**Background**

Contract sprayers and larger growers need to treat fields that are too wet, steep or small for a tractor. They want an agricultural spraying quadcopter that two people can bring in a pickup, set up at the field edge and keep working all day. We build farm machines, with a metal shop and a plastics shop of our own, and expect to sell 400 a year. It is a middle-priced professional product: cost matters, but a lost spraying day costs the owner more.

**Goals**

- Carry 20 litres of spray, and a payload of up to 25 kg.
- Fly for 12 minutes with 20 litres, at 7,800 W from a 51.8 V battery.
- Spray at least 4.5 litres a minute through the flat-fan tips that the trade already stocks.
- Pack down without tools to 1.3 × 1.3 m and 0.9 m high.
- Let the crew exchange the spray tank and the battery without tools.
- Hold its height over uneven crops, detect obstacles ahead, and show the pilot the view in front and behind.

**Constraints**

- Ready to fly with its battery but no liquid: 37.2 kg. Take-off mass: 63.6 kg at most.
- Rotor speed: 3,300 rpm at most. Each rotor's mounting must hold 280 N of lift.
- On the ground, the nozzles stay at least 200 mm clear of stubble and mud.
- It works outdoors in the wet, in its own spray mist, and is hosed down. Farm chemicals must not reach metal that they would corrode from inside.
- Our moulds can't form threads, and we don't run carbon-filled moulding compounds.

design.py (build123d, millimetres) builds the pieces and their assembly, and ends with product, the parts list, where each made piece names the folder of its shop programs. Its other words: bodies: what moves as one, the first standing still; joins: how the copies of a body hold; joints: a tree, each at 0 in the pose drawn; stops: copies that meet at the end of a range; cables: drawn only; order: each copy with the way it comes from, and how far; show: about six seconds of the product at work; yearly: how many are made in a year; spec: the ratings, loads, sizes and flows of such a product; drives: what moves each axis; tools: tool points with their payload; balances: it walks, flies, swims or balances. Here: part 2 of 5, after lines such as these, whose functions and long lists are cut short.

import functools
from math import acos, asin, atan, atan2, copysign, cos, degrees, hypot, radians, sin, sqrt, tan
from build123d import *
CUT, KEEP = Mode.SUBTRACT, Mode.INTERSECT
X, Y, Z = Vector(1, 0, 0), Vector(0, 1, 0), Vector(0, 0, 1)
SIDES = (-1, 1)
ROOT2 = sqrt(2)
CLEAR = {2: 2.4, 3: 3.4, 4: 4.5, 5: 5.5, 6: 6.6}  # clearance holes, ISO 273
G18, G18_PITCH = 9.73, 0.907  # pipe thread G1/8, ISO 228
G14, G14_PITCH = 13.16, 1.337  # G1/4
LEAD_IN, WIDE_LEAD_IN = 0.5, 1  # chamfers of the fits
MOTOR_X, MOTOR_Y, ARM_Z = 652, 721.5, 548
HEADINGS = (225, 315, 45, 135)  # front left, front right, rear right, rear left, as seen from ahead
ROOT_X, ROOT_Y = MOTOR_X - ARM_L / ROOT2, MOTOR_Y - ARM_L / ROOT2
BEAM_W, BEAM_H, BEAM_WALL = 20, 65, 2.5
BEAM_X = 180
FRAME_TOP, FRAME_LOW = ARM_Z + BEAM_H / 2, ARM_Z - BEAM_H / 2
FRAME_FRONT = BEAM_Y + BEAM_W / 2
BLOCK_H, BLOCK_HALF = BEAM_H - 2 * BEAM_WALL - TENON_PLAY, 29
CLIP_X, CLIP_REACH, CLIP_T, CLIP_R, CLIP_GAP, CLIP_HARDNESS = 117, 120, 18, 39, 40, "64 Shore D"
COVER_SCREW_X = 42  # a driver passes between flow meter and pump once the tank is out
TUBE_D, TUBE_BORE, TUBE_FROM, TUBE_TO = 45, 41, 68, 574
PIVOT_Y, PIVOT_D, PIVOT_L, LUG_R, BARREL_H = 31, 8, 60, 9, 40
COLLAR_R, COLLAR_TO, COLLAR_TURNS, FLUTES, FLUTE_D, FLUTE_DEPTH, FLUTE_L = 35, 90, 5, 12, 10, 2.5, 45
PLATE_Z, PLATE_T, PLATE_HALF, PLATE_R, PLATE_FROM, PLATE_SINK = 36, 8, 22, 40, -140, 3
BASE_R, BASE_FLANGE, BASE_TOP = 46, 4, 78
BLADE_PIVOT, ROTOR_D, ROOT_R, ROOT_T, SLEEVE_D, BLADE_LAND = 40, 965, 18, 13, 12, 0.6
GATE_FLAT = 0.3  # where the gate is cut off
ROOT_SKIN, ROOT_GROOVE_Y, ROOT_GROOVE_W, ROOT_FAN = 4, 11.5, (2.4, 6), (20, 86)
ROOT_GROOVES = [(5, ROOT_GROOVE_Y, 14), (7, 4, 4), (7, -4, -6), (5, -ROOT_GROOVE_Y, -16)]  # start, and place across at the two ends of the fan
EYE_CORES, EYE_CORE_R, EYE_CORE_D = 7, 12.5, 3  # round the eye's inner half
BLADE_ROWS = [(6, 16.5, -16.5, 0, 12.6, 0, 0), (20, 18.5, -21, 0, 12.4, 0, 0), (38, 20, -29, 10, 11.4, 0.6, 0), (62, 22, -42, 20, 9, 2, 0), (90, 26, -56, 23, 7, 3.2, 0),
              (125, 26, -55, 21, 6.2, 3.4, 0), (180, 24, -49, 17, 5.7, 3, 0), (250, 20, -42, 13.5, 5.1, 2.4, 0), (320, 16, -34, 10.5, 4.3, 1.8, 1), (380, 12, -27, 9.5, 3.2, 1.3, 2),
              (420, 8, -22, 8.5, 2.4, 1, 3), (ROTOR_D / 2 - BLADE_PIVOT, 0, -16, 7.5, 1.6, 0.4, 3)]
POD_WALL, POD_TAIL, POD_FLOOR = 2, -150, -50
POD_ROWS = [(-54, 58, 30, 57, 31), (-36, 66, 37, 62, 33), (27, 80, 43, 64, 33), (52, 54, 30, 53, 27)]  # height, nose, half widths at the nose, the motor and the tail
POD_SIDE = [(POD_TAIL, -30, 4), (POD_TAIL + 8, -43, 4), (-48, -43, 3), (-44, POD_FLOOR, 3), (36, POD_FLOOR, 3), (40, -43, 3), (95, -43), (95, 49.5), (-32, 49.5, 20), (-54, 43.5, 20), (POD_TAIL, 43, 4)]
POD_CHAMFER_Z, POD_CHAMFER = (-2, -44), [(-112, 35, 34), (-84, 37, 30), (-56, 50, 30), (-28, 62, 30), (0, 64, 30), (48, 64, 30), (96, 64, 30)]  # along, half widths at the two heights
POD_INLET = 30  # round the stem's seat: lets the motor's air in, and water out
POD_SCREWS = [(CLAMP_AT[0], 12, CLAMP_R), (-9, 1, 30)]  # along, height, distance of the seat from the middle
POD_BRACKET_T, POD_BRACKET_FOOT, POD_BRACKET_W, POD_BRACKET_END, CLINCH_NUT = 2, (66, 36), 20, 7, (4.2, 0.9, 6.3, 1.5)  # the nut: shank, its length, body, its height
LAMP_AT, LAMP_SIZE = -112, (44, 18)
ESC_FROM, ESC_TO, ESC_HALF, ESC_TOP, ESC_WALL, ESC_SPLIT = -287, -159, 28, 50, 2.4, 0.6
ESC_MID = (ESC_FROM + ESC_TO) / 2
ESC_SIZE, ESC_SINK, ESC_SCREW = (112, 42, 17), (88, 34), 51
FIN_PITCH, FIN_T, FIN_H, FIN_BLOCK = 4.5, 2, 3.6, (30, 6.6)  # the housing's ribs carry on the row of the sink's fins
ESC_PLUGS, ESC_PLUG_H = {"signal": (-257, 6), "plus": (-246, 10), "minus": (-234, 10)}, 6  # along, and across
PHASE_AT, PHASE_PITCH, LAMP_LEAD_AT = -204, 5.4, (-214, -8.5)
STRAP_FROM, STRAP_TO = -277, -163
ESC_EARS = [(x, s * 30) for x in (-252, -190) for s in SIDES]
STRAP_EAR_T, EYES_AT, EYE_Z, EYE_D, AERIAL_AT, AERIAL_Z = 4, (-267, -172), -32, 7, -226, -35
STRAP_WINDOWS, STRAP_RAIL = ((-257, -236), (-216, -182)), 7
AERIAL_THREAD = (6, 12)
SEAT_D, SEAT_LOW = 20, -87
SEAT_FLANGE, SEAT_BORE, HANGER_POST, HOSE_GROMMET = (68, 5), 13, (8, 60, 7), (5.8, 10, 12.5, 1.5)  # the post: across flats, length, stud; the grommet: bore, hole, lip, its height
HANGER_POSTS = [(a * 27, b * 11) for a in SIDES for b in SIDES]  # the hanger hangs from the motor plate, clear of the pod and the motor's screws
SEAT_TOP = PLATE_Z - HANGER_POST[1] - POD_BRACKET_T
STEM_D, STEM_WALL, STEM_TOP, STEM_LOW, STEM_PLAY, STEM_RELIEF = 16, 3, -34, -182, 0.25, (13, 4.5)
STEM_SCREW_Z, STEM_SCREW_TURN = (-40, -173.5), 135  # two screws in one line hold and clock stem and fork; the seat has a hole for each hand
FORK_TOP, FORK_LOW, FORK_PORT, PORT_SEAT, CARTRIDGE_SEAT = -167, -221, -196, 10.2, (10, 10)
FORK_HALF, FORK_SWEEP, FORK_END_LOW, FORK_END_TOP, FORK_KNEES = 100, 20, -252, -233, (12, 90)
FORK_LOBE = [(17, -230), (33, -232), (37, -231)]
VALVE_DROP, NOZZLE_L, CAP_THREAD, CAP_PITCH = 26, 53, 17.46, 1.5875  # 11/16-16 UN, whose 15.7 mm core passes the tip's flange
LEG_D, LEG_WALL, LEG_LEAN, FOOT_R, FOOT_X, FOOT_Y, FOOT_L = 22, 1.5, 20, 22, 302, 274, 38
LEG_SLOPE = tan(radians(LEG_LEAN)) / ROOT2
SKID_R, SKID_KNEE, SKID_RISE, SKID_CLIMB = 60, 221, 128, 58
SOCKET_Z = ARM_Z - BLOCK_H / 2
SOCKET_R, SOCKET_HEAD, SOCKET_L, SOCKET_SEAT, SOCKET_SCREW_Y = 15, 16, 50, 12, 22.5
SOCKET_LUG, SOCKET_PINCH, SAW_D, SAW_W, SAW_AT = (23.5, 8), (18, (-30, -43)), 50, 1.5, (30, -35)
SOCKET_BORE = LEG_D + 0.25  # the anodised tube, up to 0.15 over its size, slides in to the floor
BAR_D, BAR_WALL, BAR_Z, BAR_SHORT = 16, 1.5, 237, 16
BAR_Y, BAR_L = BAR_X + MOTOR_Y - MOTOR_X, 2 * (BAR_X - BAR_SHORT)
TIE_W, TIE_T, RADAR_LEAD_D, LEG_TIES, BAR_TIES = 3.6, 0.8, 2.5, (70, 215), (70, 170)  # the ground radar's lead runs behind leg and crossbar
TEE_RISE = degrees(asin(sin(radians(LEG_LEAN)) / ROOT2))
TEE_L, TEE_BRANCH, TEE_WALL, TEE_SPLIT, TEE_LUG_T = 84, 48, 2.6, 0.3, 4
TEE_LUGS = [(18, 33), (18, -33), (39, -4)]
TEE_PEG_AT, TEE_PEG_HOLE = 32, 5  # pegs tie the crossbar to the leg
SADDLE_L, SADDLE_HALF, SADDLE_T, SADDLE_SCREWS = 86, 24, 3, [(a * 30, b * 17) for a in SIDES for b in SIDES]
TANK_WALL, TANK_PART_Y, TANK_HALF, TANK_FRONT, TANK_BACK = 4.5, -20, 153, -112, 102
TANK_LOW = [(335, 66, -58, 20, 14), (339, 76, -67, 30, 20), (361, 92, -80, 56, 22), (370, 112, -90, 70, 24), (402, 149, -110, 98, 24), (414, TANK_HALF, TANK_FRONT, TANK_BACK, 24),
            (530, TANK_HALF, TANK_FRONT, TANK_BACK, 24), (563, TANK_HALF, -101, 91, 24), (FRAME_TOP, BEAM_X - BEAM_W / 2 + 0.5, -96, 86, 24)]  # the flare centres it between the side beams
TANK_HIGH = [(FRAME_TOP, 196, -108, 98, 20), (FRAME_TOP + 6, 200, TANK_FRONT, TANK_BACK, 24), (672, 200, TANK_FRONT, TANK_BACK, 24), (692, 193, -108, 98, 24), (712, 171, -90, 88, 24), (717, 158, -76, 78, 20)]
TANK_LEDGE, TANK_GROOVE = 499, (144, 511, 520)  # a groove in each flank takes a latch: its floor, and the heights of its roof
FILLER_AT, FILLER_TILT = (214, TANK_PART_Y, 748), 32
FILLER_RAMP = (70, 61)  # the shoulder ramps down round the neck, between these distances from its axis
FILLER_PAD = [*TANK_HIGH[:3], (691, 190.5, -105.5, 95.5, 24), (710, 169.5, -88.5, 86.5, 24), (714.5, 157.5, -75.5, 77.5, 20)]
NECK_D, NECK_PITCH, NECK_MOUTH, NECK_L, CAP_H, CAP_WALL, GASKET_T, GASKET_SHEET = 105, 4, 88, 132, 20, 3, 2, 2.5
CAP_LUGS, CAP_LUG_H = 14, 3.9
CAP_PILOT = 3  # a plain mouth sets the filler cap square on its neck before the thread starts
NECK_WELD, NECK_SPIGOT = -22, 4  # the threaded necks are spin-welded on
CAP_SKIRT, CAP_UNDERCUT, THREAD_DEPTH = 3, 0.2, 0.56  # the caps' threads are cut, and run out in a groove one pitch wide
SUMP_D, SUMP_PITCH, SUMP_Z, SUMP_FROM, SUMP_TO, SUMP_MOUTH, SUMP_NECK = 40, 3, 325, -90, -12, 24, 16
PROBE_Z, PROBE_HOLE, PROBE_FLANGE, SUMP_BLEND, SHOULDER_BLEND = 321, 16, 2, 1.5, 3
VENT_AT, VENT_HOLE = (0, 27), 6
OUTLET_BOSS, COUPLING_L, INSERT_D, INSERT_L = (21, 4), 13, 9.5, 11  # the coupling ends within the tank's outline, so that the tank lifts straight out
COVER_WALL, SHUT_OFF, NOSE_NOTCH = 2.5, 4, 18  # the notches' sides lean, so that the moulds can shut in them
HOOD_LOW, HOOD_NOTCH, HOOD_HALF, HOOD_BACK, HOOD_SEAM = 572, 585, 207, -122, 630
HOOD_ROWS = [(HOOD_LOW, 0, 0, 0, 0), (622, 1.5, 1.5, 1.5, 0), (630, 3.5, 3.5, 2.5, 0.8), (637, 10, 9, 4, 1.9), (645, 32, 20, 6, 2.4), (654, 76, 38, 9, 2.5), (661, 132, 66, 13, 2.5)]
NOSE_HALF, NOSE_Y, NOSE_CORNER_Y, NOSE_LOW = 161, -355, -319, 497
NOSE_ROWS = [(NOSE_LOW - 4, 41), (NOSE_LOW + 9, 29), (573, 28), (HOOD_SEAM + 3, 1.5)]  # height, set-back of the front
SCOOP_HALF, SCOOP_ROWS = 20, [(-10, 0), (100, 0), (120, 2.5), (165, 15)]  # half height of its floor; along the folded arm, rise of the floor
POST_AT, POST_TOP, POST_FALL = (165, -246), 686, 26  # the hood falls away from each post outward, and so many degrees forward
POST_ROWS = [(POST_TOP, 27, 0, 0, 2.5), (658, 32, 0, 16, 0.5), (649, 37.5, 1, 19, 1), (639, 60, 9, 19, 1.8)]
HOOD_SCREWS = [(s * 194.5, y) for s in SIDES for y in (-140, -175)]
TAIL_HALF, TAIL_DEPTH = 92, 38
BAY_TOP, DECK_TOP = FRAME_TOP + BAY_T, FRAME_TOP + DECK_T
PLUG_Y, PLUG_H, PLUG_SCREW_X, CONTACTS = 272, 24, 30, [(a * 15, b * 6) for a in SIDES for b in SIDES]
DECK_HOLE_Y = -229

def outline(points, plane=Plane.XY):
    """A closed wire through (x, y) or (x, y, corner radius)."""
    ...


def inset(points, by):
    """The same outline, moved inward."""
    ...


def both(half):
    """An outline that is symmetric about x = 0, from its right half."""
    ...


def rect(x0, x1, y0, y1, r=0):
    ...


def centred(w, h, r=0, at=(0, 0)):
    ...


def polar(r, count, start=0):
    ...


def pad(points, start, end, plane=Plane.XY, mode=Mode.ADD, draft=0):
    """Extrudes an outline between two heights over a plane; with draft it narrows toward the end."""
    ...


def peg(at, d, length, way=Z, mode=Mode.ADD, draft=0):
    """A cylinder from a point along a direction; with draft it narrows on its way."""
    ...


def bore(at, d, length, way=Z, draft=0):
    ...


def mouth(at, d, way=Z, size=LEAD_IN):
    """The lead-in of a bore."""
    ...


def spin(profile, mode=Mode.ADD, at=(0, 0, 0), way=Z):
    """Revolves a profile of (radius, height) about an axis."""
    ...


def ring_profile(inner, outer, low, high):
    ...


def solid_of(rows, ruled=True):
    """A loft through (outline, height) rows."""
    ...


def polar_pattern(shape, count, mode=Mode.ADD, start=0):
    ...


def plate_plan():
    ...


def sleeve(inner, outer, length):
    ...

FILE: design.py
def blade_line(row, face, hand, x=None):
    """A blade's upper face (1), lower face (-1) or camber line (0) in a section, from the leading to the trailing edge."""
    place, lead, trail, pitch, thick, camber, drop = row
    poles = [(lead, 0), (lead, 0.6 * face * thick), ((lead + trail) / 2, 0.7 * face * thick + 2.2 * camber), (trail, face * BLADE_LAND / 2)]
    return Edge.make_bezier(*[(x or place, hand * y, y * tan(radians(pitch)) + rise - drop) for y, rise in poles])


@functools.cache
def blade_blank():
    faces = [[blade_line(row, face, 1) for face in SIDES] for row in BLADE_ROWS]
    sections = [Wire([lower, Edge.make_line(lower @ 1, upper @ 1), upper]) for lower, upper in faces]
    with BuildPart() as part:
        add(Solid.make_loft(sections))
        spin([(SLEEVE_D / 2 + 0.1, -ROOT_T / 2), (ROOT_R - 0.1, -ROOT_T / 2), (ROOT_R, 0), (ROOT_R - 0.1, ROOT_T / 2), (SLEEVE_D / 2 + 0.1, ROOT_T / 2)])
        pad([(-ROOT_R - 1, -ROOT_T), (GATE_FLAT + 0.15 - ROOT_R, -ROOT_T), (GATE_FLAT - ROOT_R, 0), (GATE_FLAT + 0.15 - ROOT_R, ROOT_T), (-ROOT_R - 1, ROOT_T)], -ROOT_R, ROOT_R, Plane.XZ, CUT)
    return part.part


@functools.cache
def root_grooves():
    (near, far), (narrow, wide), low, high = ROOT_FAN, ROOT_GROOVE_W, -ROOT_T, ROOT_T

    def flank(groove, side):
        start, y0, y1 = groove
        return [(near, y0 + side * narrow / 2, 10), (far, y1 + side * wide / 2, 2.5)]

    def finger(groove):
        return flank(groove, 1) + flank(groove, -1)[::-1]

    with BuildPart() as part:
        for x, y, end in ROOT_GROOVES:
            pad([(x, y + narrow / 2, 0.9), *finger((x, y, end)), (x, y - narrow / 2, 0.9)], low, high, draft=0.6)
        for at in polar(EYE_CORE_R, 2 * (EYE_CORES - 1), 90)[:EYE_CORES]:
            peg((*at, -ROOT_T / 2), EYE_CORE_D, ROOT_T, draft=0.6)
        add(blade_blank().moved(Pos(0, 0, -ROOT_SKIN)), mode=KEEP)
    return part.part


@functools.cache
def make_anticlockwise_blade():
    """It pulls at its root with 3.5 kN at full speed."""
    with BuildPart() as part:
        add(blade_blank())
        add(root_grooves(), mode=CUT)
    return part.part


def make_clockwise_blade():
    with BuildPart() as part:
        add(make_anticlockwise_blade().mirror(Plane.XZ))
    return part.part


# Pod
POD_PLANE = Plane((0, 0, 0), X, -Y)  # x along the arm, y up


@functools.cache
def pod_body(wall):
    """The half of the pod toward -y, or the room inside it."""
    def plan(nose, brow, motor, tail):
        half = [(POD_TAIL - 10, tail), (-84, tail, 50), (-32, motor, 45), (nose - 54, motor, 40), (nose - 13, brow, 14)]
        return inset([(x, -y, *r) for x, y, *r in half] + [(nose, 0, 60)] + half[::-1], wall * 1.1)

    def chamfer_section(x, y0, y1):
        z0, z1 = POD_CHAMFER_Z
        return outline(inset([(y1 - 2 * y0, 2 * z0 - z1), (y0 - 2 * y1, 2 * z1 - z0), (-120, 2 * z1 - z0), (-120, 2 * z0 - z1)], -wall * 1.05), Plane.YZ.offset(x))

    with BuildPart() as part:
        add(solid_of([(plan(*row[1:]), row[0] - (wall * 0.7 if row[0] > 0 else 0)) for row in POD_ROWS]))
        pad(inset(POD_SIDE, wall), -wall / 2, 70, POD_PLANE, KEEP, draft=1)
        add(Solid.make_loft([chamfer_section(*row) for row in POD_CHAMFER]), mode=CUT)
    return part.part


def pod_openings():
    """Notches at the seam for the tube, the motor and its plate, the stem seat and the lamp."""
    with BuildPart() as part:
        peg((POD_TAIL - 5, 0, 0), TUBE_D + 0.6, 12, X)
        pad(inset(plate_plan(), -0.5), PLATE_Z - 1, 60)
        pad([(PLATE_FROM - PLATE_HALF * tan(radians(SHUT_OFF)) - 0.3, 0), (PLATE_FROM - 0.3, 2.5 - PLATE_HALF), (PLATE_FROM + 5, 0)], PLATE_Z - 1, 60)
        peg((0, 0, PLATE_Z + 3), 2 * BASE_R + 1, 20)
        peg((0, 0, POD_FLOOR - 2), POD_INLET, 8)
        pad([(LAMP_AT + x, y, *r) for x, y, *r in both([(LAMP_SIZE[0] / 2 + 0.1, -LAMP_SIZE[1] / 2 - 0.1, 4), (LAMP_SIZE[0] / 2 + 0.7, 0), (LAMP_SIZE[0] / 2 + 0.1, LAMP_SIZE[1] / 2 + 0.1, 4)])], -46, -38)
    return part.part


def pod_wells():
    """Screw wells, from outside."""
    with BuildPart() as part:
        for x, z, seat in POD_SCREWS:
            peg((x, -seat - POD_WALL, z), 6.4, 40, -Y, draft=-0.7)
            peg((x, -seat, z), CLEAR[3], POD_WALL, -Y)
    return part.part


@functools.cache
def make_right_pod_shell():
    with BuildPart() as room:
        add(pod_body(POD_WALL))
        for x, z, seat in POD_SCREWS:
            bore((x, -seat, z), 9.6, 40, -Y, draft=-0.7)
    with BuildPart() as part:
        add(pod_body(0))
        add([room.part, pod_openings(), pod_wells()], mode=CUT)
    return part.part


def make_left_pod_shell():
    with BuildPart() as part:
        add(make_right_pod_shell().mirror(Plane.XZ))
    return part.part


POD_BRACKET_HOLES = [((0, 0), HOSE_GROMMET[1])] + [(p, CLEAR[5]) for p in HANGER_POSTS]


def make_pod_bracket():
    """Clamped between the stem's seat and its posts; its two legs take the pod's front screws."""
    t, (x, z, half) = POD_BRACKET_T, POD_SCREWS[1]
    section = [(half, SEAT_TOP, 2 * t), (half, z + POD_BRACKET_END), (half - t, z + POD_BRACKET_END), (half - t, SEAT_TOP + t, t)]
    with BuildPart() as part:
        pad(both(section), x - POD_BRACKET_W / 2, x + POD_BRACKET_W / 2, Plane.YZ)
        pad(centred(*POD_BRACKET_FOOT, 3), SEAT_TOP, SEAT_TOP + t)
        for at, d in POD_BRACKET_HOLES:
            bore((*at, SEAT_TOP), d, t)
        bore((x, -half, z), CLINCH_NUT[0], 2 * half, Y)
    return part.part


def make_pod_lamp():
    with BuildPart() as part:
        pad(centred(*LAMP_SIZE, 4), -43.2, -40.6)
        pad(centred(LAMP_SIZE[0] + 5, LAMP_SIZE[1] + 5, 6), -45, -43.2)
        pad(centred(LAMP_SIZE[0] + 5, LAMP_SIZE[1] + 5, 6), -40.6, -38.6)
    return part.part


# Speed controller and its housing
FINS = [FIN_BLOCK[0] / 2 + k * FIN_PITCH for k in range(1, 10)]


@functools.cache
def housing_body(wall):
    plan = rect(ESC_FROM, ESC_TO, -ESC_HALF, ESC_HALF, 7)
    top = rect(ESC_FROM + 4, ESC_TO - 2.5, -ESC_HALF + 3, ESC_HALF - 3, 5)
    return solid_of([(inset(plan, wall), ESC_SPLIT - wall), (inset(plan, 0.8 + wall), ESC_TOP - 13 - wall / 3), (inset(top, wall), ESC_TOP - wall)])


def housing_notch():
    return Solid.make_cylinder(TUBE_D / 2, 200, Plane((ESC_FROM - 20, 0, 0), z_dir=X))


def make_controller_housing():
    with BuildPart() as part:
        add(housing_body(0))
        add(housing_body(ESC_WALL), mode=CUT)
        for at in ESC_EARS:
            pad(centred(9, 8.6, 3, at), ESC_SPLIT, ESC_SPLIT + 15, draft=1)
            bore((*at, ESC_SPLIT), 2.95, 13, draft=0.7)
        add(housing_notch(), mode=CUT)
        pad(centred(ESC_SINK[0] + 0.6, ESC_SINK[1] + 0.6, 3, (ESC_MID, 0)), ESC_TOP - 4, ESC_TOP + 1, mode=CUT)
        for s in SIDES:
            bore((ESC_MID + s * ESC_SCREW, 0, ESC_TOP - 4), CLEAR[3], 5)
            for x in FINS[6:]:
                for y0, y1 in ((-ESC_SINK[1] / 2, -5), (5, ESC_SINK[1] / 2)):
                    pad(rect(ESC_MID + s * x - 0.7, ESC_MID + s * x + 0.7, y0, y1), ESC_TOP, ESC_TOP + FIN_H, draft=1)
    return part.part


def strap_envelope():
    return Solid.make_loft([outline(inset(rect(STRAP_FROM, STRAP_TO, -40, 40), by), Plane.XY.offset(z)) for by, z in ((0, -ESC_SPLIT), (0.7, -40))], True)


def controller_strap(aerial_hole, draft=0):
    with BuildPart() as part:
        peg((ESC_FROM, 0, 0), TUBE_D + 2 * ESC_WALL, ESC_TO - ESC_FROM, X)
        add(strap_envelope(), mode=KEEP)
        for x0, x1 in STRAP_WINDOWS:
            pad(rect(x0, x1, -40, 40), -STRAP_RAIL, -40, mode=CUT, draft=-1)
        for x, y in ESC_EARS:
            pad(rect(x - 6, x + 6, *sorted((y * 0.7, y * 1.16)), 3), -ESC_SPLIT, -ESC_SPLIT - STRAP_EAR_T, draft=1)
            bore((x, y, 0), 3.9, 8, -Z)
        for x in EYES_AT:  # eyes for a hose
            with BuildPart(mode=Mode.PRIVATE) as eye:
                pad(centred(17, 4.4, 0, (x, 0)), -22, EYE_Z - 8, draft=1)
                pad([(x - 10, -20), (x - 7, EYE_Z - 7, 6.5), (x + 7, EYE_Z - 7, 6.5), (x + 10, -20)], -5, 5, Plane.XZ, KEEP)
                bore((x, -5, EYE_Z), EYE_D, 10, Y)
            add(eye.part)
        pad(rect(STRAP_WINDOWS[0][1] + 0.5, STRAP_WINDOWS[1][0] - 0.5, -1.5, 1.5), -22, AERIAL_Z + 2, draft=1)
        peg((AERIAL_AT, 0, -20), 13, -20 - AERIAL_Z, -Z, draft=1)
        bore((AERIAL_AT, 0, AERIAL_Z), aerial_hole, -AERIAL_Z - 18, draft=draft)
        add(housing_notch(), mode=CUT)
    return part.part


def make_controller_strap():
    return controller_strap(AERIAL_THREAD[0])


def make_speed_controller():
    """Potted, with its heat sink on top and its plugs below; z = 0 is the face that bears on the housing."""
    under = -ESC_SIZE[2]
    with BuildPart() as part:
        pad(centred(*ESC_SIZE[:2], 3), under, 0)
        pad(centred(*ESC_SINK, 3), 0, ESC_WALL)
        pad(centred(FIN_BLOCK[0], ESC_SINK[1], 2), ESC_WALL, ESC_WALL + FIN_BLOCK[1])
        for s in SIDES:
            for x in FINS[:6]:
                pad(centred(FIN_T, ESC_SINK[1] - 2, 0, (s * x, 0)), ESC_WALL, ESC_WALL + FIN_H)
            bore((s * ESC_SCREW, 0, 0), 3, 8, -Z)
        for x, d in ESC_PLUGS.values():
            peg((x - ESC_MID, 0, under), d, ESC_PLUG_H, -Z)
        pad(centred(8, 3 * PHASE_PITCH + 2, 3, (PHASE_AT - ESC_MID, 0)), under, under - ESC_PLUG_H / 2)
    return part.part


def make_rod_antenna():
    d, length = AERIAL_THREAD
    with BuildPart() as part:
        spin([(0, length), (d / 2, length), (d / 2, 0), (5, 0), (5, -3), (3.4, -6), (3.8, -40), (2.4, -81, 2), (0, -81)])
    return part.part


# Hanger
SEAT_UNDER = SEAT_TOP - SEAT_FLANGE[1]
SEAT_PROFILE = [(SEAT_D / 2 - 0.5, SEAT_LOW), (SEAT_D / 2, SEAT_LOW + 0.5), (SEAT_D / 2, SEAT_UNDER - 2), (SEAT_D / 2 + 2, SEAT_UNDER), (SEAT_FLANGE[0] / 2, SEAT_UNDER), (SEAT_FLANGE[0] / 2, SEAT_TOP)]


SEAT_HOLES = [Vector(cos(radians(STEM_SCREW_TURN)), s * sin(radians(STEM_SCREW_TURN))) for s in SIDES]


def make_stem_seat():
    with BuildPart() as part:
        spin([(0, SEAT_LOW), *SEAT_PROFILE, (0, SEAT_TOP)])
        bore((0, 0, SEAT_LOW), STEM_D + STEM_PLAY, STEM_TOP - SEAT_LOW)
        mouth((0, 0, SEAT_LOW), STEM_D + STEM_PLAY)
        bore((0, 0, SEAT_LOW), SEAT_BORE, SEAT_TOP - SEAT_LOW)  # a hose runs down the stem, so that the aluminium stays dry
        for way in SEAT_HOLES:
            bore((0, 0, STEM_SCREW_Z[0]), CLEAR[3], SEAT_D, way)
        for at in HANGER_POSTS:
            bore((*at, SEAT_UNDER), CLEAR[5], SEAT_FLANGE[1])
    return part.part


def make_stem():
    """It slides over the hose once that is in the fork's fitting, whose collar lies in its relief."""
    with BuildPart() as part:
        spin(ring_profile(STEM_D - 2 * STEM_WALL, STEM_D, STEM_LOW, STEM_TOP))
        bore((0, 0, STEM_LOW), *STEM_RELIEF)
        bore((0, 0, STEM_LOW + STEM_RELIEF[1]), STEM_RELIEF[0], STEM_WALL, draft=59)  # the drill's point
        for z in STEM_SCREW_Z:
            bore((0, 0, z), 3, STEM_D, Y)
    return part.part


def make_hose_grommet():
    inner, hole, lip, high = HOSE_GROMMET
    with BuildPart() as part:
        spin([(inner / 2, -high), (hole / 2, -high), (lip / 2, 0), (hole / 2, 0), (hole / 2, POD_BRACKET_T), (lip / 2, POD_BRACKET_T), (lip / 2, POD_BRACKET_T + high), (inner / 2, POD_BRACKET_T + high)])
    return part.part


def make_hanger_post():
    return standoff(*HANGER_POST, 5)


def fork_arm(side, wall):
    """One arm of the fork, or the channel under it."""
    def section(x, half, top):
        y, low = FORK_SWEEP * x / FORK_HALF, (FORK_END_LOW if x else FORK_LOW) - 12
        return outline(inset([(y - half - 0.7, low), (y + half + 0.7, low), (y + half, top, 3), (y - half, top, 3)], wall), Plane.YZ.offset(side * x))
    return Solid.make_loft([section(0, 7, FORK_LOW + 17), section(FORK_HALF, 6, FORK_END_TOP - 8)], True)


def fork_underside():
    """All that lies below the fork."""
    half = [(FORK_KNEES[0], FORK_LOW), *FORK_LOBE, (FORK_KNEES[1], FORK_END_LOW), (200, FORK_END_LOW), (200, -400)]
    return Solid.extrude(Face(outline(both(half), Plane.XZ.offset(100))), Y * 200)


FORK_ENDS = [(s * FORK_HALF, FORK_SWEEP) for s in SIDES]
CARTRIDGES = [(0, 0, STEM_LOW), *[(*at, FORK_END_TOP) for at in FORK_ENDS]]


def fork_channel(side, wall):
    """Cores out an arm from below, between the bosses."""
    near, far = 8.6 + wall / 2, FORK_HALF - 5.8 - wall / 2
    span = outline([(side * near, -270), (side * far, -270), (side * (far - 1.5), -190), (side * (near + 1.5), -190)], Plane.XZ.offset(50))
    return fork_arm(side, wall) & Solid.extrude(Face(span), Y * 100)


def fork_blank():
    """The fork as it leaves the mould, before its ports are drilled and tapped."""
    with BuildPart() as part:
        for s in SIDES:
            add(fork_arm(s, 0))
        peg((0, 0, FORK_LOW - 1), 21.7, FORK_TOP - FORK_LOW + 1, draft=0.8)
        seat = PORT_SEAT + (FORK_PORT - FORK_LOW + 1) * tan(radians(0.5))  # flat, for the branch tee's seal
        pad(rect(-5.2, 5.2, 0, seat + 1), FORK_LOW - 1, FORK_TOP - 1, draft=0.5)
        pad(rect(-6, 6, seat, 20), FORK_LOW - 1, FORK_TOP + 1, mode=CUT, draft=-0.5)
        for at in FORK_ENDS:
            peg((*at, FORK_END_LOW - 1), 17, FORK_END_TOP - FORK_END_LOW + 1, draft=1)
            bore((*at, FORK_END_LOW - 1), 8, 11, draft=1)
            bore((*at, FORK_END_TOP), 8, 10, -Z, draft=1)
        add([fork_underside(), *[fork_channel(s, 2.4) for s in SIDES]], mode=CUT)
        bore((0, 0, STEM_LOW), STEM_D + STEM_PLAY, FORK_TOP - STEM_LOW + 1, draft=-0.6)
        mouth((0, 0, FORK_TOP), STEM_D + STEM_PLAY, -Z)
        bore((0, 0, STEM_LOW), 9.8, 17.5, -Z, draft=0.6)
        bore((0, 0, FORK_LOW), 15, 19, draft=1)
    return part.part


def make_nozzle_fork():
    with BuildPart() as part:
        add(fork_blank())
        for at in FORK_ENDS:
            bore((*at, FORK_END_LOW), G18, 6.5)
        for at in CARTRIDGES:
            bore(at, *CARTRIDGE_SEAT, -Z)
        bore((0, 0, FORK_PORT), 6, 15, Y)
        bore((0, 0, STEM_SCREW_Z[1]), CLEAR[3], 15, Y)
    return part.part


def make_cartridge():
    """Press-in fitting for 6 mm hose; z = 0 is the mouth of its seat."""
    with BuildPart() as part:
        spin([(2, -10), (4.8, -10), (5.045, -9), (5.045, 1), (6, 1), (6, 3.5), (3.1, 3.5), (3.1, -8), (2, -8)])
    return part.part


def make_branch_tee():
    """Push-in tee for 6 mm hose, on an M6 stud toward -y."""
    with BuildPart() as part:
        peg((-14, 7.5, 0), 12, 28, X)
        peg((0, 0, 0), 10, 7, Y)
        peg((0, -4, 0), 6, 4, Y)
        bore((-14, 7.5, 0), 6.2, 28, X)
        bore((0, -4, 0), 3.5, 11, Y)
    return part.part


ELBOW_Z, ELBOW_LEG = 2, 20  # both its collars lie open in the pod


def make_elbow():
    """Push-in elbow: it takes the arm's 8 mm hose from -x, and the stem's 6 mm hose from below."""
    with BuildPart() as part:
        spin([(0, -ELBOW_LEG), (6, -ELBOW_LEG), (6, 2 - ELBOW_LEG), (5, 2 - ELBOW_LEG), (5, 3 - ELBOW_LEG), (6.3, 3 - ELBOW_LEG), (6.3, 7.5, 2), (0, 7.5)])
        peg((0, 0, 0), 14.8, ELBOW_LEG, -X)
        bore((0, 0, -ELBOW_LEG), 6.2, 14)
        bore((0, 0, -ELBOW_LEG), 4.5, ELBOW_LEG + 2)
        bore((-ELBOW_LEG, 0, 0), 8.2, 15, X)
        bore((-ELBOW_LEG, 0, 0), 5.6, ELBOW_LEG, X)
    return part.part


def make_nozzle_body():
    """With its anti-drip diaphragm valve toward +x; z = 0 bears on the fork."""
    with BuildPart() as part:
        spin([(0, 6), (G18 / 2, 6), (G18 / 2, 0), (7.5, 0), (7.5, -7), (6.5, -7), (6.5, -10), (9, -10), (9, -12), (7, -12), (7, 10 - NOZZLE_L), (CAP_THREAD / 2, 10 - NOZZLE_L), (CAP_THREAD / 2, -NOZZLE_L), (0, -NOZZLE_L)])
        spin([(0, -8), (7, -8), (8, -7), (9, 11), (12, 11), (12, 14), (14, 14), (14, 25), (12.5, 26.5), (8, 28), (7, 40), (6, 41), (0, 41)], at=(0, 0, -VALVE_DROP), way=X)
        for y, z in polar(14, 6, 30):
            peg((15, y, z - VALVE_DROP), 4.5, 10, X)
        bore((0, 0, -NOZZLE_L), 5, NOZZLE_L + 6)
    return part.part


TIP_SEAL_T, TIP_SEAL_SHEET, TIP_FLANGE = 1.25, 1.5, (15, 2)  # the seal, squeezed and free
CAP_SEAT = -TIP_SEAL_T - TIP_FLANGE[1]
NOZZLE_CAP = (8, -8, -19)  # top, waist and bottom, from the nozzle body's end


def make_nozzle_cap():
    top, waist, low = NOZZLE_CAP
    with BuildPart() as part:
        spin([(CAP_THREAD / 2 + 0.1, top), (11.6, top, 1.5), (11.6, waist + 1, 3), (9.6, waist - 1.5), (8.4, low, 2), (5.9, low), (5.3, CAP_SEAT), (7.7, CAP_SEAT), (7.8, -1), (CAP_THREAD / 2, -1)])
        polar_pattern(pad([(10, top), (13.6, top - 3, 4), (13.6, waist + 4, 5), (10, waist)], -1.6, 1.6, Plane.XZ, Mode.PRIVATE), 6)
    return part.part


def make_spray_tip():
    with BuildPart() as part:
        spin([(0.6, -14), (4, -14), (5, -6), (5, CAP_SEAT), (TIP_FLANGE[0] / 2, CAP_SEAT), (TIP_FLANGE[0] / 2, -TIP_SEAL_T), (2.5, -TIP_SEAL_T), (2.5, -11), (0.6, -12.5)])
        pad([(-1.2, -14.1), (1.2, -14.1), (0, -12.6)], -6, 6, Plane.YZ, CUT)
    return part.part


# Landing gear
SKID_SPLAY = degrees(atan(LEG_SLOPE))  # of the skid's plane


def skid_corners():
    """The skid's centre line in its plane: along the flight path, and up from the feet."""
    top = (SOCKET_Z - SOCKET_SEAT * cos(radians(LEG_LEAN)) - FOOT_R) / cos(radians(SKID_SPLAY))
    heel = FOOT_X + MOTOR_Y - MOTOR_X
    half = [(SKID_KNEE - SKID_RISE / tan(radians(SKID_CLIMB)), SKID_RISE), (SKID_KNEE, 0), (heel, 0), (heel - top * tan(radians(TEE_RISE)), top)]
    return [(-x, y) for x, y in half[::-1]] + half


def make_skid():
    with BuildPart() as part:
        with BuildLine() as path:
            FilletPolyline(*skid_corners(), radius=SKID_R)
        line = path.wire()
        with BuildSketch(Plane(line @ 0, z_dir=line % 0)):
            Circle(LEG_D / 2)
            Circle(LEG_D / 2 - LEG_WALL, mode=CUT)
        sweep(path=line)
        chamfer([end.outer_wire().edge() for end in part.faces().filter_by(GeomType.PLANE)], LEAD_IN)
    return part.part


def make_leg_socket():
    """z runs up the leg, from where its axis meets the corner block."""
    reach, half = SOCKET_LUG
    lean = Plane.XY.rotated((0, LEG_LEAN, 0))
    with BuildPart() as part:
        pad(rect(-SOCKET_R - 1, reach + 0.5, -BLOCK_HALF, BLOCK_HALF, 12), -SOCKET_HEAD, 10)
        pad(centred(80, 80), 0, 30, lean, CUT)
        with BuildSketch(Plane.XY.offset(-SOCKET_L)) as boss:
            Circle(SOCKET_R)
            add(Face(outline(rect(0, reach, -half, half, 2))))
            fillet([v for v in boss.vertices() if abs(hypot(v.X, v.Y) - SOCKET_R) < 0.01 and abs(abs(v.Y) - half) < 0.01], 6.5)
        extrude(amount=SOCKET_L - SOCKET_HEAD)
        bore((0, 0, -SOCKET_L), SOCKET_BORE, SOCKET_L - SOCKET_SEAT)
        mouth((0, 0, -SOCKET_L), SOCKET_BORE, size=WIDE_LEAD_IN)
        pad(rect(SAW_AT[0] - SAW_D / 2, SAW_AT[0] + SAW_D / 2, -90, SAW_AT[1] + SAW_D / 2, SAW_D / 2), -SAW_W / 2, SAW_W / 2, Plane.XZ, CUT)
        for z in SOCKET_PINCH[1]:
            bore((SOCKET_PINCH[0], 0, z), CLEAR[4], 15, Y)
            bore((SOCKET_PINCH[0], 0, z), 4, 15, -Y)
        for s in SIDES:
            bore((0, s * SOCKET_SCREW_Y, 0), 5, 20, -lean.z_dir)
    return part.part


BAR_PEG_WAY = Vector(LEG_SLOPE, 1, 0).normalized()

BAR_PEGS = [Z * z - BAR_PEG_WAY * (BAR_D / 2 + 1) for z in (TEE_PEG_AT - BAR_SHORT, BAR_L + BAR_SHORT - TEE_PEG_AT)]


def make_crossbar():
    with BuildPart() as part:
        spin(ring_profile(BAR_D - 2 * BAR_WALL, BAR_D, 0, BAR_L))
        for at in BAR_PEGS:
            bore(at, TEE_PEG_HOLE, BAR_D + 2, BAR_PEG_WAY)
    return part.part


TEE_WAY = Vector(cos(radians(TEE_RISE)), sin(radians(TEE_RISE)), 0)


def tee_tubes():
    with BuildPart() as part:
        peg((0, -TEE_L, 0), LEG_D, 2 * TEE_L, Y)
        peg((0, 0, 0), BAR_D, 2 * TEE_BRANCH, TEE_WAY)
    return part.part


TEE_PLAN = [(-20, -TEE_L / 2 + 0.1), (TEE_BRANCH + 10, -TEE_L / 2 + 0.1), (TEE_BRANCH - 9, TEE_L / 2 - 0.1), (-20, TEE_L / 2 - 0.1)]


def tee_envelope(side):
    with BuildPart() as part:
        pad(TEE_PLAN, side * TEE_SPLIT, side * 20, draft=1)
    return part.part


def tee_half(side, lug, hole):
    """The leg lies along y, the crossbar toward +x."""
    with BuildPart() as part:
        peg((0, -TEE_L / 2, 0), LEG_D + 2 * TEE_WALL, TEE_L, Y)
        peg((0, 0, 0), BAR_D + 2 * TEE_WALL, TEE_BRANCH + 5, TEE_WAY)
        add(tee_envelope(side), mode=KEEP)
        pad([(9, -38), (22, -38, 4), (22, -28, 4), (16, -22), (19, -9, 6), (44, -9, 4.5), (44, 6), (16, 14), (16, 22), (22, 28, 4), (22, 38, 4), (9, 38)], side * TEE_SPLIT, side * (TEE_SPLIT + TEE_WALL))
        for at in TEE_LUGS:
            peg((*at, side * TEE_SPLIT), 7.4, lug, side * Z, draft=1)
            bore((*at, 0), hole, 12, side * Z, draft=-0.7)
        add(tee_tubes(), mode=CUT)
        peg(TEE_WAY * TEE_PEG_AT + Z * (side * (BAR_D / 2 + 0.5)), TEE_PEG_HOLE - 0.4, BAR_WALL + 1.2, -side * Z, draft=1)
    return part.part


def make_front_tee_half():
    return tee_half(1, TEE_LUG_T, 3.3)


def make_back_tee_half():
    return tee_half(-1, 9, 2.3)


def make_foot_half():
    with BuildPart() as part:
        spin([(LEG_D / 2, -FOOT_L / 2), (15, -FOOT_L / 2, 1.5), (FOOT_R, -8, 10), (FOOT_R, 8, 10), (15, FOOT_L / 2, 1.5), (LEG_D / 2, FOOT_L / 2)], way=X)
        pad(centred(60, 60), 0, -30, mode=CUT)
        for y, floor in ((-14.5, 10), (-5.5, 17), (5.5, 17), (14.5, 10)):
            pad(centred(60, 3, 0, (0, y)), floor, 30, mode=CUT, draft=-2)
    return part.part


def cable_tie(tube):
    """Round a tube along z, and the lead that lies on it toward +x."""
    r, bulge = tube / 2, RADAR_LEAD_D / 2
    with BuildPart() as part:
        with BuildSketch(Plane.XY.offset(-TIE_W / 2)):
            Circle(r + TIE_T)
            with Locations((r + bulge, 0)):
                Circle(bulge + TIE_T)
                Rectangle(2 * bulge, 2 * bulge + 2 * TIE_T, align=(Align.MAX, Align.CENTER))
                Circle(bulge, mode=CUT)
                Rectangle(3 * bulge, 2 * bulge, align=(Align.MAX, Align.CENTER), mode=CUT)
            Circle(r, mode=CUT)
        extrude(amount=TIE_W)
    return part.part


def saddle_room():
    return Solid.extrude(Face(outline([(-BAR_D / 2 - 1, -BAR_D), (BAR_D / 2 + 1, -BAR_D), (BAR_D / 2, BAR_D / 2, BAR_D / 2 - 0.1), (-BAR_D / 2, BAR_D / 2, BAR_D / 2 - 0.1)], Plane.YZ.offset(-60))), X * 120)


SADDLE_LOW = 0.4 - BAR_D / 2


def saddle_envelope():
    with BuildPart() as part:
        pad(centred(SADDLE_L - 0.1, 2 * SADDLE_HALF - 0.1, 5), SADDLE_LOW, 20, draft=1)
    return part.part


def make_radar_saddle():
    half = BAR_D / 2 + SADDLE_T
    with BuildPart() as part:
        pad(both([(SADDLE_HALF, SADDLE_LOW), (SADDLE_HALF, SADDLE_LOW + SADDLE_T), (half + 0.4, SADDLE_LOW + SADDLE_T, 1.5), (half, half, half - 0.5)]), -SADDLE_L / 2, SADDLE_L / 2, Plane.YZ)
        add(saddle_envelope(), mode=KEEP)
        add(saddle_room(), mode=CUT)
        for at in SADDLE_SCREWS:
            bore((*at, SADDLE_LOW), CLEAR[3], SADDLE_T)
    return part.part


def make_ground_radar():
    with BuildPart() as part:
        pad(centred(SADDLE_L, 96, 8), -13, 0)
        pad(centred(62, 76, 6), -13, -19, draft=12)
        for at in SADDLE_SCREWS:
            bore((*at, 0), 3, 8, -Z)
    return part.part


# Tank
FILLER = Plane(FILLER_AT, z_dir=(sin(radians(FILLER_TILT)), 0, cos(radians(FILLER_TILT))))
NECK_TOP = -CAP_WALL - GASKET_T
FILLER_NECK, OUTLET_NECK = (NECK_D, NECK_PITCH, NECK_TOP - NECK_WELD, NECK_MOUTH - 0.2, NECK_MOUTH - 5), (SUMP_D, SUMP_PITCH, SUMP_NECK, SUMP_MOUTH - 0.2, SUMP_MOUTH - 4)  # thread, pitch, length, spigot, passage


def tank_loft(rows, wall, open_top=False):
    """Sections moved in by the wall's thickness, square to the side, the front and the back."""
    def profile(column, sign):
        points = [(sign * row[column], row[0]) for row in rows]
        return inset([(0, points[0][1]), *points, (0, points[-1][1])], wall)[1:-1]

    def width(line, z):
        (a, z0), (b, z1) = next(((p[:2], q[:2]) for p, q in zip(line, line[1:]) if z < q[1] + 0.01), (line[-2][:2], line[-1][:2]))
        return a + (b - a) * (z - z0) / (z1 - z0)

    side, front, back = profile(1, 1), profile(2, -1), profile(3, 1)
    if open_top and wall:
        side[-1] = (width(side, rows[-1][0] + wall), rows[-1][0] + wall, 0)
    radii = [row[4] - (1.15 * wall if open_top and z > ARM_Z else min(wall, row[1] - x + 0.4 * bool(wall))) for (x, z, _), row in zip(side, rows)]
    return solid_of([(rect(-x, x, -width(front, z), width(back, z), r), z) for (x, z, _), r in zip(side, radii)])


def tank_top(wall):
    knee, high = Plane.XY.offset(TANK_HIGH[2][0] - 2), tank_loft(TANK_HIGH, wall)
    start, end = (Plane(FILLER_AT, Y, Y.cross(FILLER.z_dir)).offset(wall / 4 - distance) for distance in FILLER_RAMP)
    left, right = high.split(knee).split(start, Keep.BOTTOM), tank_loft(FILLER_PAD, wall).split(knee).split(end)
    ramp = Solid.make_loft([shape.faces().filter_by(start)[0].outer_wire() for shape in (left, right)], True)
    return high.split(knee, Keep.BOTTOM) + left + ramp + right


def tank_body(wall):
    """The tank, or the room inside it; the wall rounds off where it turns inward."""
    r, neck, top = SUMP_D / 2 + 0.5 - wall, NECK_D / 2 - wall, tank_top(wall)
    with BuildPart() as part:
        add(tank_loft(TANK_LOW, wall, open_top=True))
        pad(both([(r, SUMP_Z - r, r - 0.01), (r, 400)]), wall - SUMP_TO, -SUMP_FROM - SUMP_NECK - wall, Plane.XZ)
        fillet(part.edges(Select.NEW), wall + SUMP_BLEND)
        floor, roof, mouth = TANK_GROOVE
        for s in SIDES:
            groove = [(floor, TANK_LEDGE, 1.5), (TANK_HALF + 20, TANK_LEDGE), (TANK_HALF + 20, mouth + 20), (floor, roof, 3)]
            pad([(s * x, *rest) for x, *rest in inset(groove, -wall)], -150, 150, Plane.XZ, CUT)
        add(top)
        shoulder = min((f for f in part.faces().filter_by(Axis.Z) if f.inner_wires()), key=lambda f: abs(f.center().Z - FRAME_TOP))
        fillet(shoulder.inner_wires()[0].edges(), 1.1 * wall + SHOULDER_BLEND)
        spin([(0, NECK_WELD - wall), (neck, NECK_WELD - wall, 2 if wall else 1), (neck, -NECK_L), (0, -NECK_L)], at=FILLER_AT, way=FILLER.z_dir)
        fillet(part.edges(Select.NEW), wall + SHOULDER_BLEND)
    return part.part


def make_tank():
    with BuildPart() as part:
        add(tank_body(0))
        add(tank_body(TANK_WALL), mode=CUT)
        bore(FILLER.offset(NECK_WELD).origin, NECK_MOUTH, 8, -FILLER.z_dir)
        bore((0, SUMP_FROM + SUMP_NECK, SUMP_Z), SUMP_MOUTH, 7, Y)
        bore((0, SUMP_TO, PROBE_Z), PROBE_HOLE, 6, -Y)
    return part.part


def tank_neck(outside, pitch, length, spigot, passage):
    r, lead = outside / 2, THREAD_DEPTH * pitch
    with BuildPart() as part:
        spin([(passage / 2, length), (r - lead, length), (r, length - lead), (r, 0), (spigot / 2, 0), (spigot / 2, -NECK_SPIGOT), (passage / 2, -NECK_SPIGOT)])
    return part.part


def make_filler_neck():
    return tank_neck(*FILLER_NECK)


def make_outlet_neck():
    return tank_neck(*OUTLET_NECK)


def cap_skirt(r, pitch, height, blank, pilot=0):
    """Inside of a cap from its rim to its floor: as moulded, or threaded."""
    ledge = r - THREAD_DEPTH * pitch - 0.2
    if blank:
        return [(ledge + 0.2, -height), (ledge + 0.03, NECK_TOP), (ledge, -CAP_WALL)]
    mouth = [(r + CAP_UNDERCUT, -height), (r + CAP_UNDERCUT, pilot - height - CAP_UNDERCUT)] if pilot else []
    return [*mouth, (r, pilot - height), (r, NECK_TOP - pitch), (r + CAP_UNDERCUT, NECK_TOP - pitch), (r + CAP_UNDERCUT, NECK_TOP), (ledge, NECK_TOP), (ledge, -CAP_WALL)]


def cap_lug_pockets():
    """The grip lugs are cored out from the rim."""
    r = NECK_D / 2 + CAP_SKIRT
    with BuildPart() as part:
        polar_pattern(pad(rect(r + 0.3, r + 2.3, -4, 4), -CAP_H, -CAP_WALL - 1.5, mode=Mode.PRIVATE, draft=0.6), CAP_LUGS)
    return part.part.solids()


def filler_cap(blank=False):
    r = NECK_D / 2
    with BuildPart() as part:
        spin([(0, -1.2), (1.1, -1.2), (1.2, 6), (12.5, 6, 1), (13, 0), (r + CAP_SKIRT, 0, 3), (r + CAP_SKIRT + 0.3, -CAP_H), *cap_skirt(r, NECK_PITCH, CAP_H, blank, CAP_PILOT), (10.3, -CAP_WALL), (10, 6 - CAP_WALL), (3.4, 6 - CAP_WALL), (3.2, -CAP_WALL), (0, -CAP_WALL)])
        bore((*VENT_AT, 0), VENT_HOLE, CAP_WALL, -Z)
        polar_pattern(pad(rect(r + 1, r + CAP_SKIRT + CAP_LUG_H, -5.6, 5.6, 1), -CAP_H, -CAP_WALL, mode=Mode.PRIVATE, draft=1), CAP_LUGS)
        add(cap_lug_pockets(), mode=CUT)
    return part.part


def make_filler_cap():
    return filler_cap()


def make_cap_gasket():
    return sleeve(NECK_MOUTH, NECK_D - 2 * THREAD_DEPTH * NECK_PITCH + 0.4, GASKET_SHEET)


TETHER_Z, TETHER_H, TETHER_EYE = -34, 10, NECK_D / 2 + 8


def make_tether_ring():
    with BuildPart() as part:
        peg((0, 0, TETHER_Z), NECK_D + 4, TETHER_H, draft=1)
        pad(rect(-TETHER_EYE - 5, -NECK_D / 2, -5, 5, 3), TETHER_Z, TETHER_Z + 5, draft=1)
        bore((0, 0, TETHER_Z), 0.98 * NECK_D, TETHER_H)
        bore((-TETHER_EYE, 0, TETHER_Z), 3, 5)
    return part.part


OUTLET_CAP_H, OUTLET_RIBS = 15, 12


def outlet_cap(blank=False):
    """z points out of the tank; z = 0 is its outer face. Its boss is tapped for the coupling."""
    r, (boss, top), port = SUMP_D / 2, OUTLET_BOSS, 11 if blank else G14
    with BuildPart() as part:
        spin([(port / 2 - 0.1 * blank, top), (boss / 2, top), (boss / 2 + 0.1, 0), (r + CAP_SKIRT, 0, 1.5), (r + CAP_SKIRT + 0.3, -OUTLET_CAP_H), *cap_skirt(r, SUMP_PITCH, OUTLET_CAP_H, blank), (port / 2, -CAP_WALL)])
        polar_pattern(pad(rect(r + 1, r + CAP_SKIRT + 1.9, -1.3, 1.3), -OUTLET_CAP_H, -2, mode=Mode.PRIVATE, draft=1), OUTLET_RIBS)
    return part.part


def make_outlet_cap():
    return outlet_cap()


def make_outlet_coupling():
    """Its valve shuts when the thumb latch lets the insert go; z = 0 bears on the cap."""
    with BuildPart() as part:
        spin([(4, -6.5), (G14 / 2, -6.5), (G14 / 2, 0), (9.5, 0), (9.5, COUPLING_L), (INSERT_D / 2 + 0.03, COUPLING_L), (INSERT_D / 2 + 0.03, COUPLING_L - INSERT_L), (4, COUPLING_L - INSERT_L)])
        pad(polar(19 / sqrt(3), 6), 0, 5)
        bore((0, 0, 0), 8, 5)
        bore((0, 0, COUPLING_L - INSERT_L), INSERT_D + 0.06, 5)
        pad(rect(8, 14, -6, 6, 2), COUPLING_L - 6, COUPLING_L - 1)
    return part.part


def make_hose_insert():
    """With a barb for hose 12 x 9; z = 0 is the coupling's mouth."""
    with BuildPart() as part:
        spin([(3.2, -INSERT_L), (INSERT_D / 2 - 0.5, -INSERT_L), (INSERT_D / 2, 0.5 - INSERT_L), (INSERT_D / 2, 0), (7.5, 0), (7.5, 6), (4.6, 6), (4.6, 16), (5.2, 16), (4.2, 22), (3.2, 22)])
    return part.part


def make_strainer():
    """Mesh basket with a rubber rim that seals the outlet."""
    rim = SUMP_D / 2 - THREAD_DEPTH * SUMP_PITCH + 0.1
    with BuildPart() as part:
        spin([(8.5, 0), (rim, 0), (rim, -GASKET_SHEET), (9.5, -GASKET_SHEET), (8.5, -40), (2, -40), (2, -39), (7.5, -39)])
        for at in polar(8, 4):
            pad(centred(12 if at[0] else 5, 5 if abs(at[0]) > 1 else 12, 0, at), -35, -7, mode=CUT)
    return part.part


def make_level_probe():
    """Its barbed nose squeezes the grommet against the tank's wall; z = 0 is the wall's outside. Its lead unplugs."""
    with BuildPart() as part:
        spin([(0, -11), (5.5, -11), (6.7, -7.6), (6.3, -7.6), (6.3, PROBE_FLANGE), (9, PROBE_FLANGE), (9, 7), (7, 7), (7, 14), (5, 14), (5, 24, 1), (0, 24)])
    return part.part


def make_probe_grommet():
    r = PROBE_HOLE / 2
    with BuildPart() as part:
        spin([(6, PROBE_FLANGE), (r + 3, PROBE_FLANGE), (r + 3, 0), (r + 0.2, 0), (r + 0.2, -5.3), (r + 0.9, -5.3), (r - 0.5, -7.5), (6, -7.5)])
    return part.part


def make_vent_valve():
    """Duckbill: lets air into the tank and no liquid out; z = 0 is the cap's top."""
    r = VENT_HOLE / 2
    with BuildPart() as part:
        spin([(1.7, 1), (5, 1), (5, 0), (r + 0.2, 0), (r + 0.2, -CAP_WALL), (r + 0.8, -CAP_WALL), (r - 0.3, -CAP_WALL - 2), (0.8, -14), (0, -14), (0, -13), (1.7, -5)])
    return part.part


def make_suction_tee():
    """Takes a 12 mm hose from below and two of 8 mm."""
    with BuildPart() as part:
        peg((-26, 0, 0), 13, 52, X)
        peg((0, 0, 0), 12.6, 10, -Z)
        peg((0, 0, -8), 18, 22, -Z)
        bore((-26, 0, 0), 8.2, 52, X)
        bore((0, 0, 0), 8, 10, -Z)
        bore((0, 0, -10), 12.2, 20, -Z)
    return part.part


# Covers
def nose_plan(front, side=0, back=0):
    ease = 1 - front / 200
    return both([(0, NOSE_Y + front, 600 * ease ** 2), (NOSE_HALF + 6 - side, NOSE_CORNER_Y + front, 22 * ease), (HOOD_HALF - side, -218 + 0.4 * front, 40 * ease), (HOOD_HALF - side, HOOD_BACK - back, 12)])


def hood_post(wall):
    """The right antenna's post, whose foot flares into the hood."""
    def section(z, d, shift, lean, drop):
        seat = Pos(*POST_AT, z - drop * wall / COVER_WALL) * Rot(0, 0, -POST_FALL) * Rot(0, lean, 0) * Pos(-shift, 0, 0)
        return Wire.make_circle(d / 2 - wall, Plane(seat))

    with BuildPart() as part:
        add([Solid.make_loft([section(*row) for row in rows]) for rows in (POST_ROWS[:2], POST_ROWS[1:])])
        fillet(part.faces().sort_by(Axis.Z)[-1].edges(), 3 - wall)
    return part.part


@functools.cache
def hood_body(wall):
    rows, post = [(inset(nose_plan(front, side, back), wall), z - drop * wall / COVER_WALL) for z, front, side, back, drop in HOOD_ROWS], hood_post(wall)
    with BuildPart() as part:
        add(solid_of([(rows[0][0], HOOD_LOW - wall), rows[1]]))
        add([solid_of(rows[1:4], False), solid_of(rows[3:], False)])
        add([post, post.mirror(Plane.YZ)])
    return part.part


def nose_front():
    """The fascia's outline, seen from ahead."""
    return rect(-NOSE_HALF, NOSE_HALF, NOSE_LOW, HOOD_SEAM, 18)


def hood_openings():
    with BuildPart() as part:
        pad(both([(NOSE_HALF + 1.6, NOSE_LOW), (NOSE_HALF + 0.1, HOOD_SEAM + 0.2, 18)]), FRAME_FRONT, 400, Plane.XZ)
        pad(rect(-250, 250, -400, -226), HOOD_LOW - 5, HOOD_NOTCH, draft=SHUT_OFF)  # over the arms
        pad(rect(-HOOD_HALF + 14, HOOD_HALF - 14, -160, 0), HOOD_LOW - 5, DECK_TOP, draft=SHUT_OFF)
    return part.part


def make_hood():
    with BuildPart() as room:
        add(hood_body(COVER_WALL))
        for x, y in HOOD_SCREWS:
            bore((x, y, DECK_TOP), 8.6, 70, draft=-0.6)
            pad(centred(12, 1.5, 0, (x + copysign(9, x), y)), DECK_TOP + 1, 640, mode=CUT, draft=-0.3)
            peg((x, y, DECK_TOP), 5, 53, draft=0.55)
    with BuildPart() as part:
        add(hood_body(0))
        add([room.part, hood_openings()], mode=CUT)
        for s in SIDES:
            bore((s * POST_AT[0], POST_AT[1], POST_TOP), 8.4, 5, -Z)
    return part.part


def fold_angle(reach, along):
    """Fold that brings the arm to a clip, which stands out by reach from the pivot, square to the side of the frame."""
    return 135 - degrees(atan2(reach, along)) + degrees(asin(PIVOT_Y / hypot(reach, along)))


PIVOT_IN, PIVOT_OUT = -PIVOT_Y / ROOT2, PIVOT_Y / ROOT2
END_FOLD = fold_angle(FRAME_FRONT + CLIP_REACH - ROOT_Y - PIVOT_OUT, CLIP_X + ROOT_X + PIVOT_IN)
SIDE_FOLD = fold_angle(BEAM_X + BEAM_W / 2 + CLIP_REACH - ROOT_X - PIVOT_OUT, ROOT_Y + PIVOT_IN)
ARMS = [Pos(copysign(ROOT_X, cos(radians(a))), copysign(ROOT_Y, sin(radians(a))), ARM_Z) * Rot(0, 0, a) for a in HEADINGS]


@functools.cache
def fascia_body(wall):
    folded = Plane(ARMS[0] * Pos(0, PIVOT_Y) * Rot(0, 0, END_FOLD) * Pos(0, -PIVOT_Y))
    plan = lambda back: both([(0, NOSE_Y + back, 600), (NOSE_HALF + 6, NOSE_CORNER_Y + back, 22), (NOSE_HALF + 30, -240)])

    def scoop(along, floor):
        """The recess for the folded arm's collar, across the arm."""
        return outline(inset(both([(SCOOP_HALF + floor, 0), (SCOOP_HALF, floor, 12)]), -wall), Plane(folded.origin + folded.x_dir * along, Z, -folded.x_dir))

    with BuildPart() as part:
        add(solid_of([(inset(plan(back), wall * 1.1), z) for z, back in NOSE_ROWS]))
        pad(inset(nose_front(), wall), FRAME_FRONT - wall, 370, Plane.XZ, KEEP, draft=1)
        add(Solid.make_loft([scoop(x, COLLAR_R + 3 - rise) for x, rise in SCOOP_ROWS], True), mode=CUT)
    return part.part


def fascia_openings():
    with BuildPart() as part:
        for s in SIDES:  # round the corner blocks and leg sockets
            pad(rect(*sorted((s * 145.5, s * 200)), NOSE_LOW - 5, HOOD_NOTCH + 1), FRAME_FRONT - 5, FRAME_FRONT + NOSE_NOTCH, Plane.XZ, draft=SHUT_OFF)
    return part.part


def clip_window():
    return Solid.extrude(Face(outline(centred(CLIP_T + 2, 2 * CLIP_R + 2, 2, (CLIP_X, ARM_Z)), Plane.XZ.offset(FRAME_FRONT + 20))), -Y * 80)


def cover_bosses(way, depth):
    """Takes two bosses for inserts out of a cover's room."""
    for s in SIDES:
        bore((s * COVER_SCREW_X, way * FRAME_FRONT, ARM_Z), 9, 90, way * Y, draft=-0.6)
        peg((s * COVER_SCREW_X, way * FRAME_FRONT, ARM_Z), 5, depth, way * Y, draft=0.5)


def make_fascia():
    with BuildPart() as room:
        add(fascia_body(COVER_WALL))
        cover_bosses(-1, 49.5)
    with BuildPart() as part:
        add(fascia_body(0))
        add([room.part, fascia_openings(), clip_window()], mode=CUT)
    return part.part


@functools.cache
def tail_body(wall):
    face = rect(-TAIL_HALF, TAIL_HALF, NOSE_LOW, FRAME_TOP - 0.5, 10)
    rows = [(inset(face, wall), -wall), (inset(face, 1 + wall), TAIL_DEPTH - 14 - wall / 2), (inset(rect(-TAIL_HALF + 12, TAIL_HALF - 12, NOSE_LOW + 22, FRAME_TOP - 8, 8), wall / 2), TAIL_DEPTH - wall)]
    return Solid.make_loft([outline(points, Plane.XZ.offset(-FRAME_FRONT - y)) for points, y in rows], True)


def tail_notch():
    """Under the battery socket's screws."""
    return Solid.extrude(Face(outline(both([(PLUG_SCREW_X + 9, FRAME_FRONT - 5), (PLUG_SCREW_X + 8, PLUG_Y + 6, 3)]), Plane.XY.offset(FRAME_TOP - 8))), Z * 10)


def make_tail_cover():
    with BuildPart() as room:
        add(tail_body(COVER_WALL))
        cover_bosses(1, TAIL_DEPTH - COVER_WALL)
    with BuildPart() as part:
        add(tail_body(0))
        add([room.part, tail_notch()], mode=CUT)
    return part.part


def make_rtk_antenna():
    with BuildPart() as part:
        spin([(2, -10), (4, -10), (4, 0), (11.5, 0), (11.5, 17, 2), (0, 17), (0, -2), (2, -2)])
    return part.part


# Sheet pieces
def plate(points, thickness, holes=(), windows=()):
    with BuildPart() as part:
        pad(points, 0, thickness)
        for at, d in holes:
            bore((*at, 0), d, thickness)
        for window in windows:
            pad(window, 0, thickness, mode=CUT)
    return part.part


def shifted(points, by):
    return [(x + by[0], y + by[1]) for x, y in points]


DECK_SLOT, BAY_WINDOW = centred(64, 18, 2, (0, DECK_HOLE_Y)), rect(152, 168.5, 152, 200, 6)  # for the harness
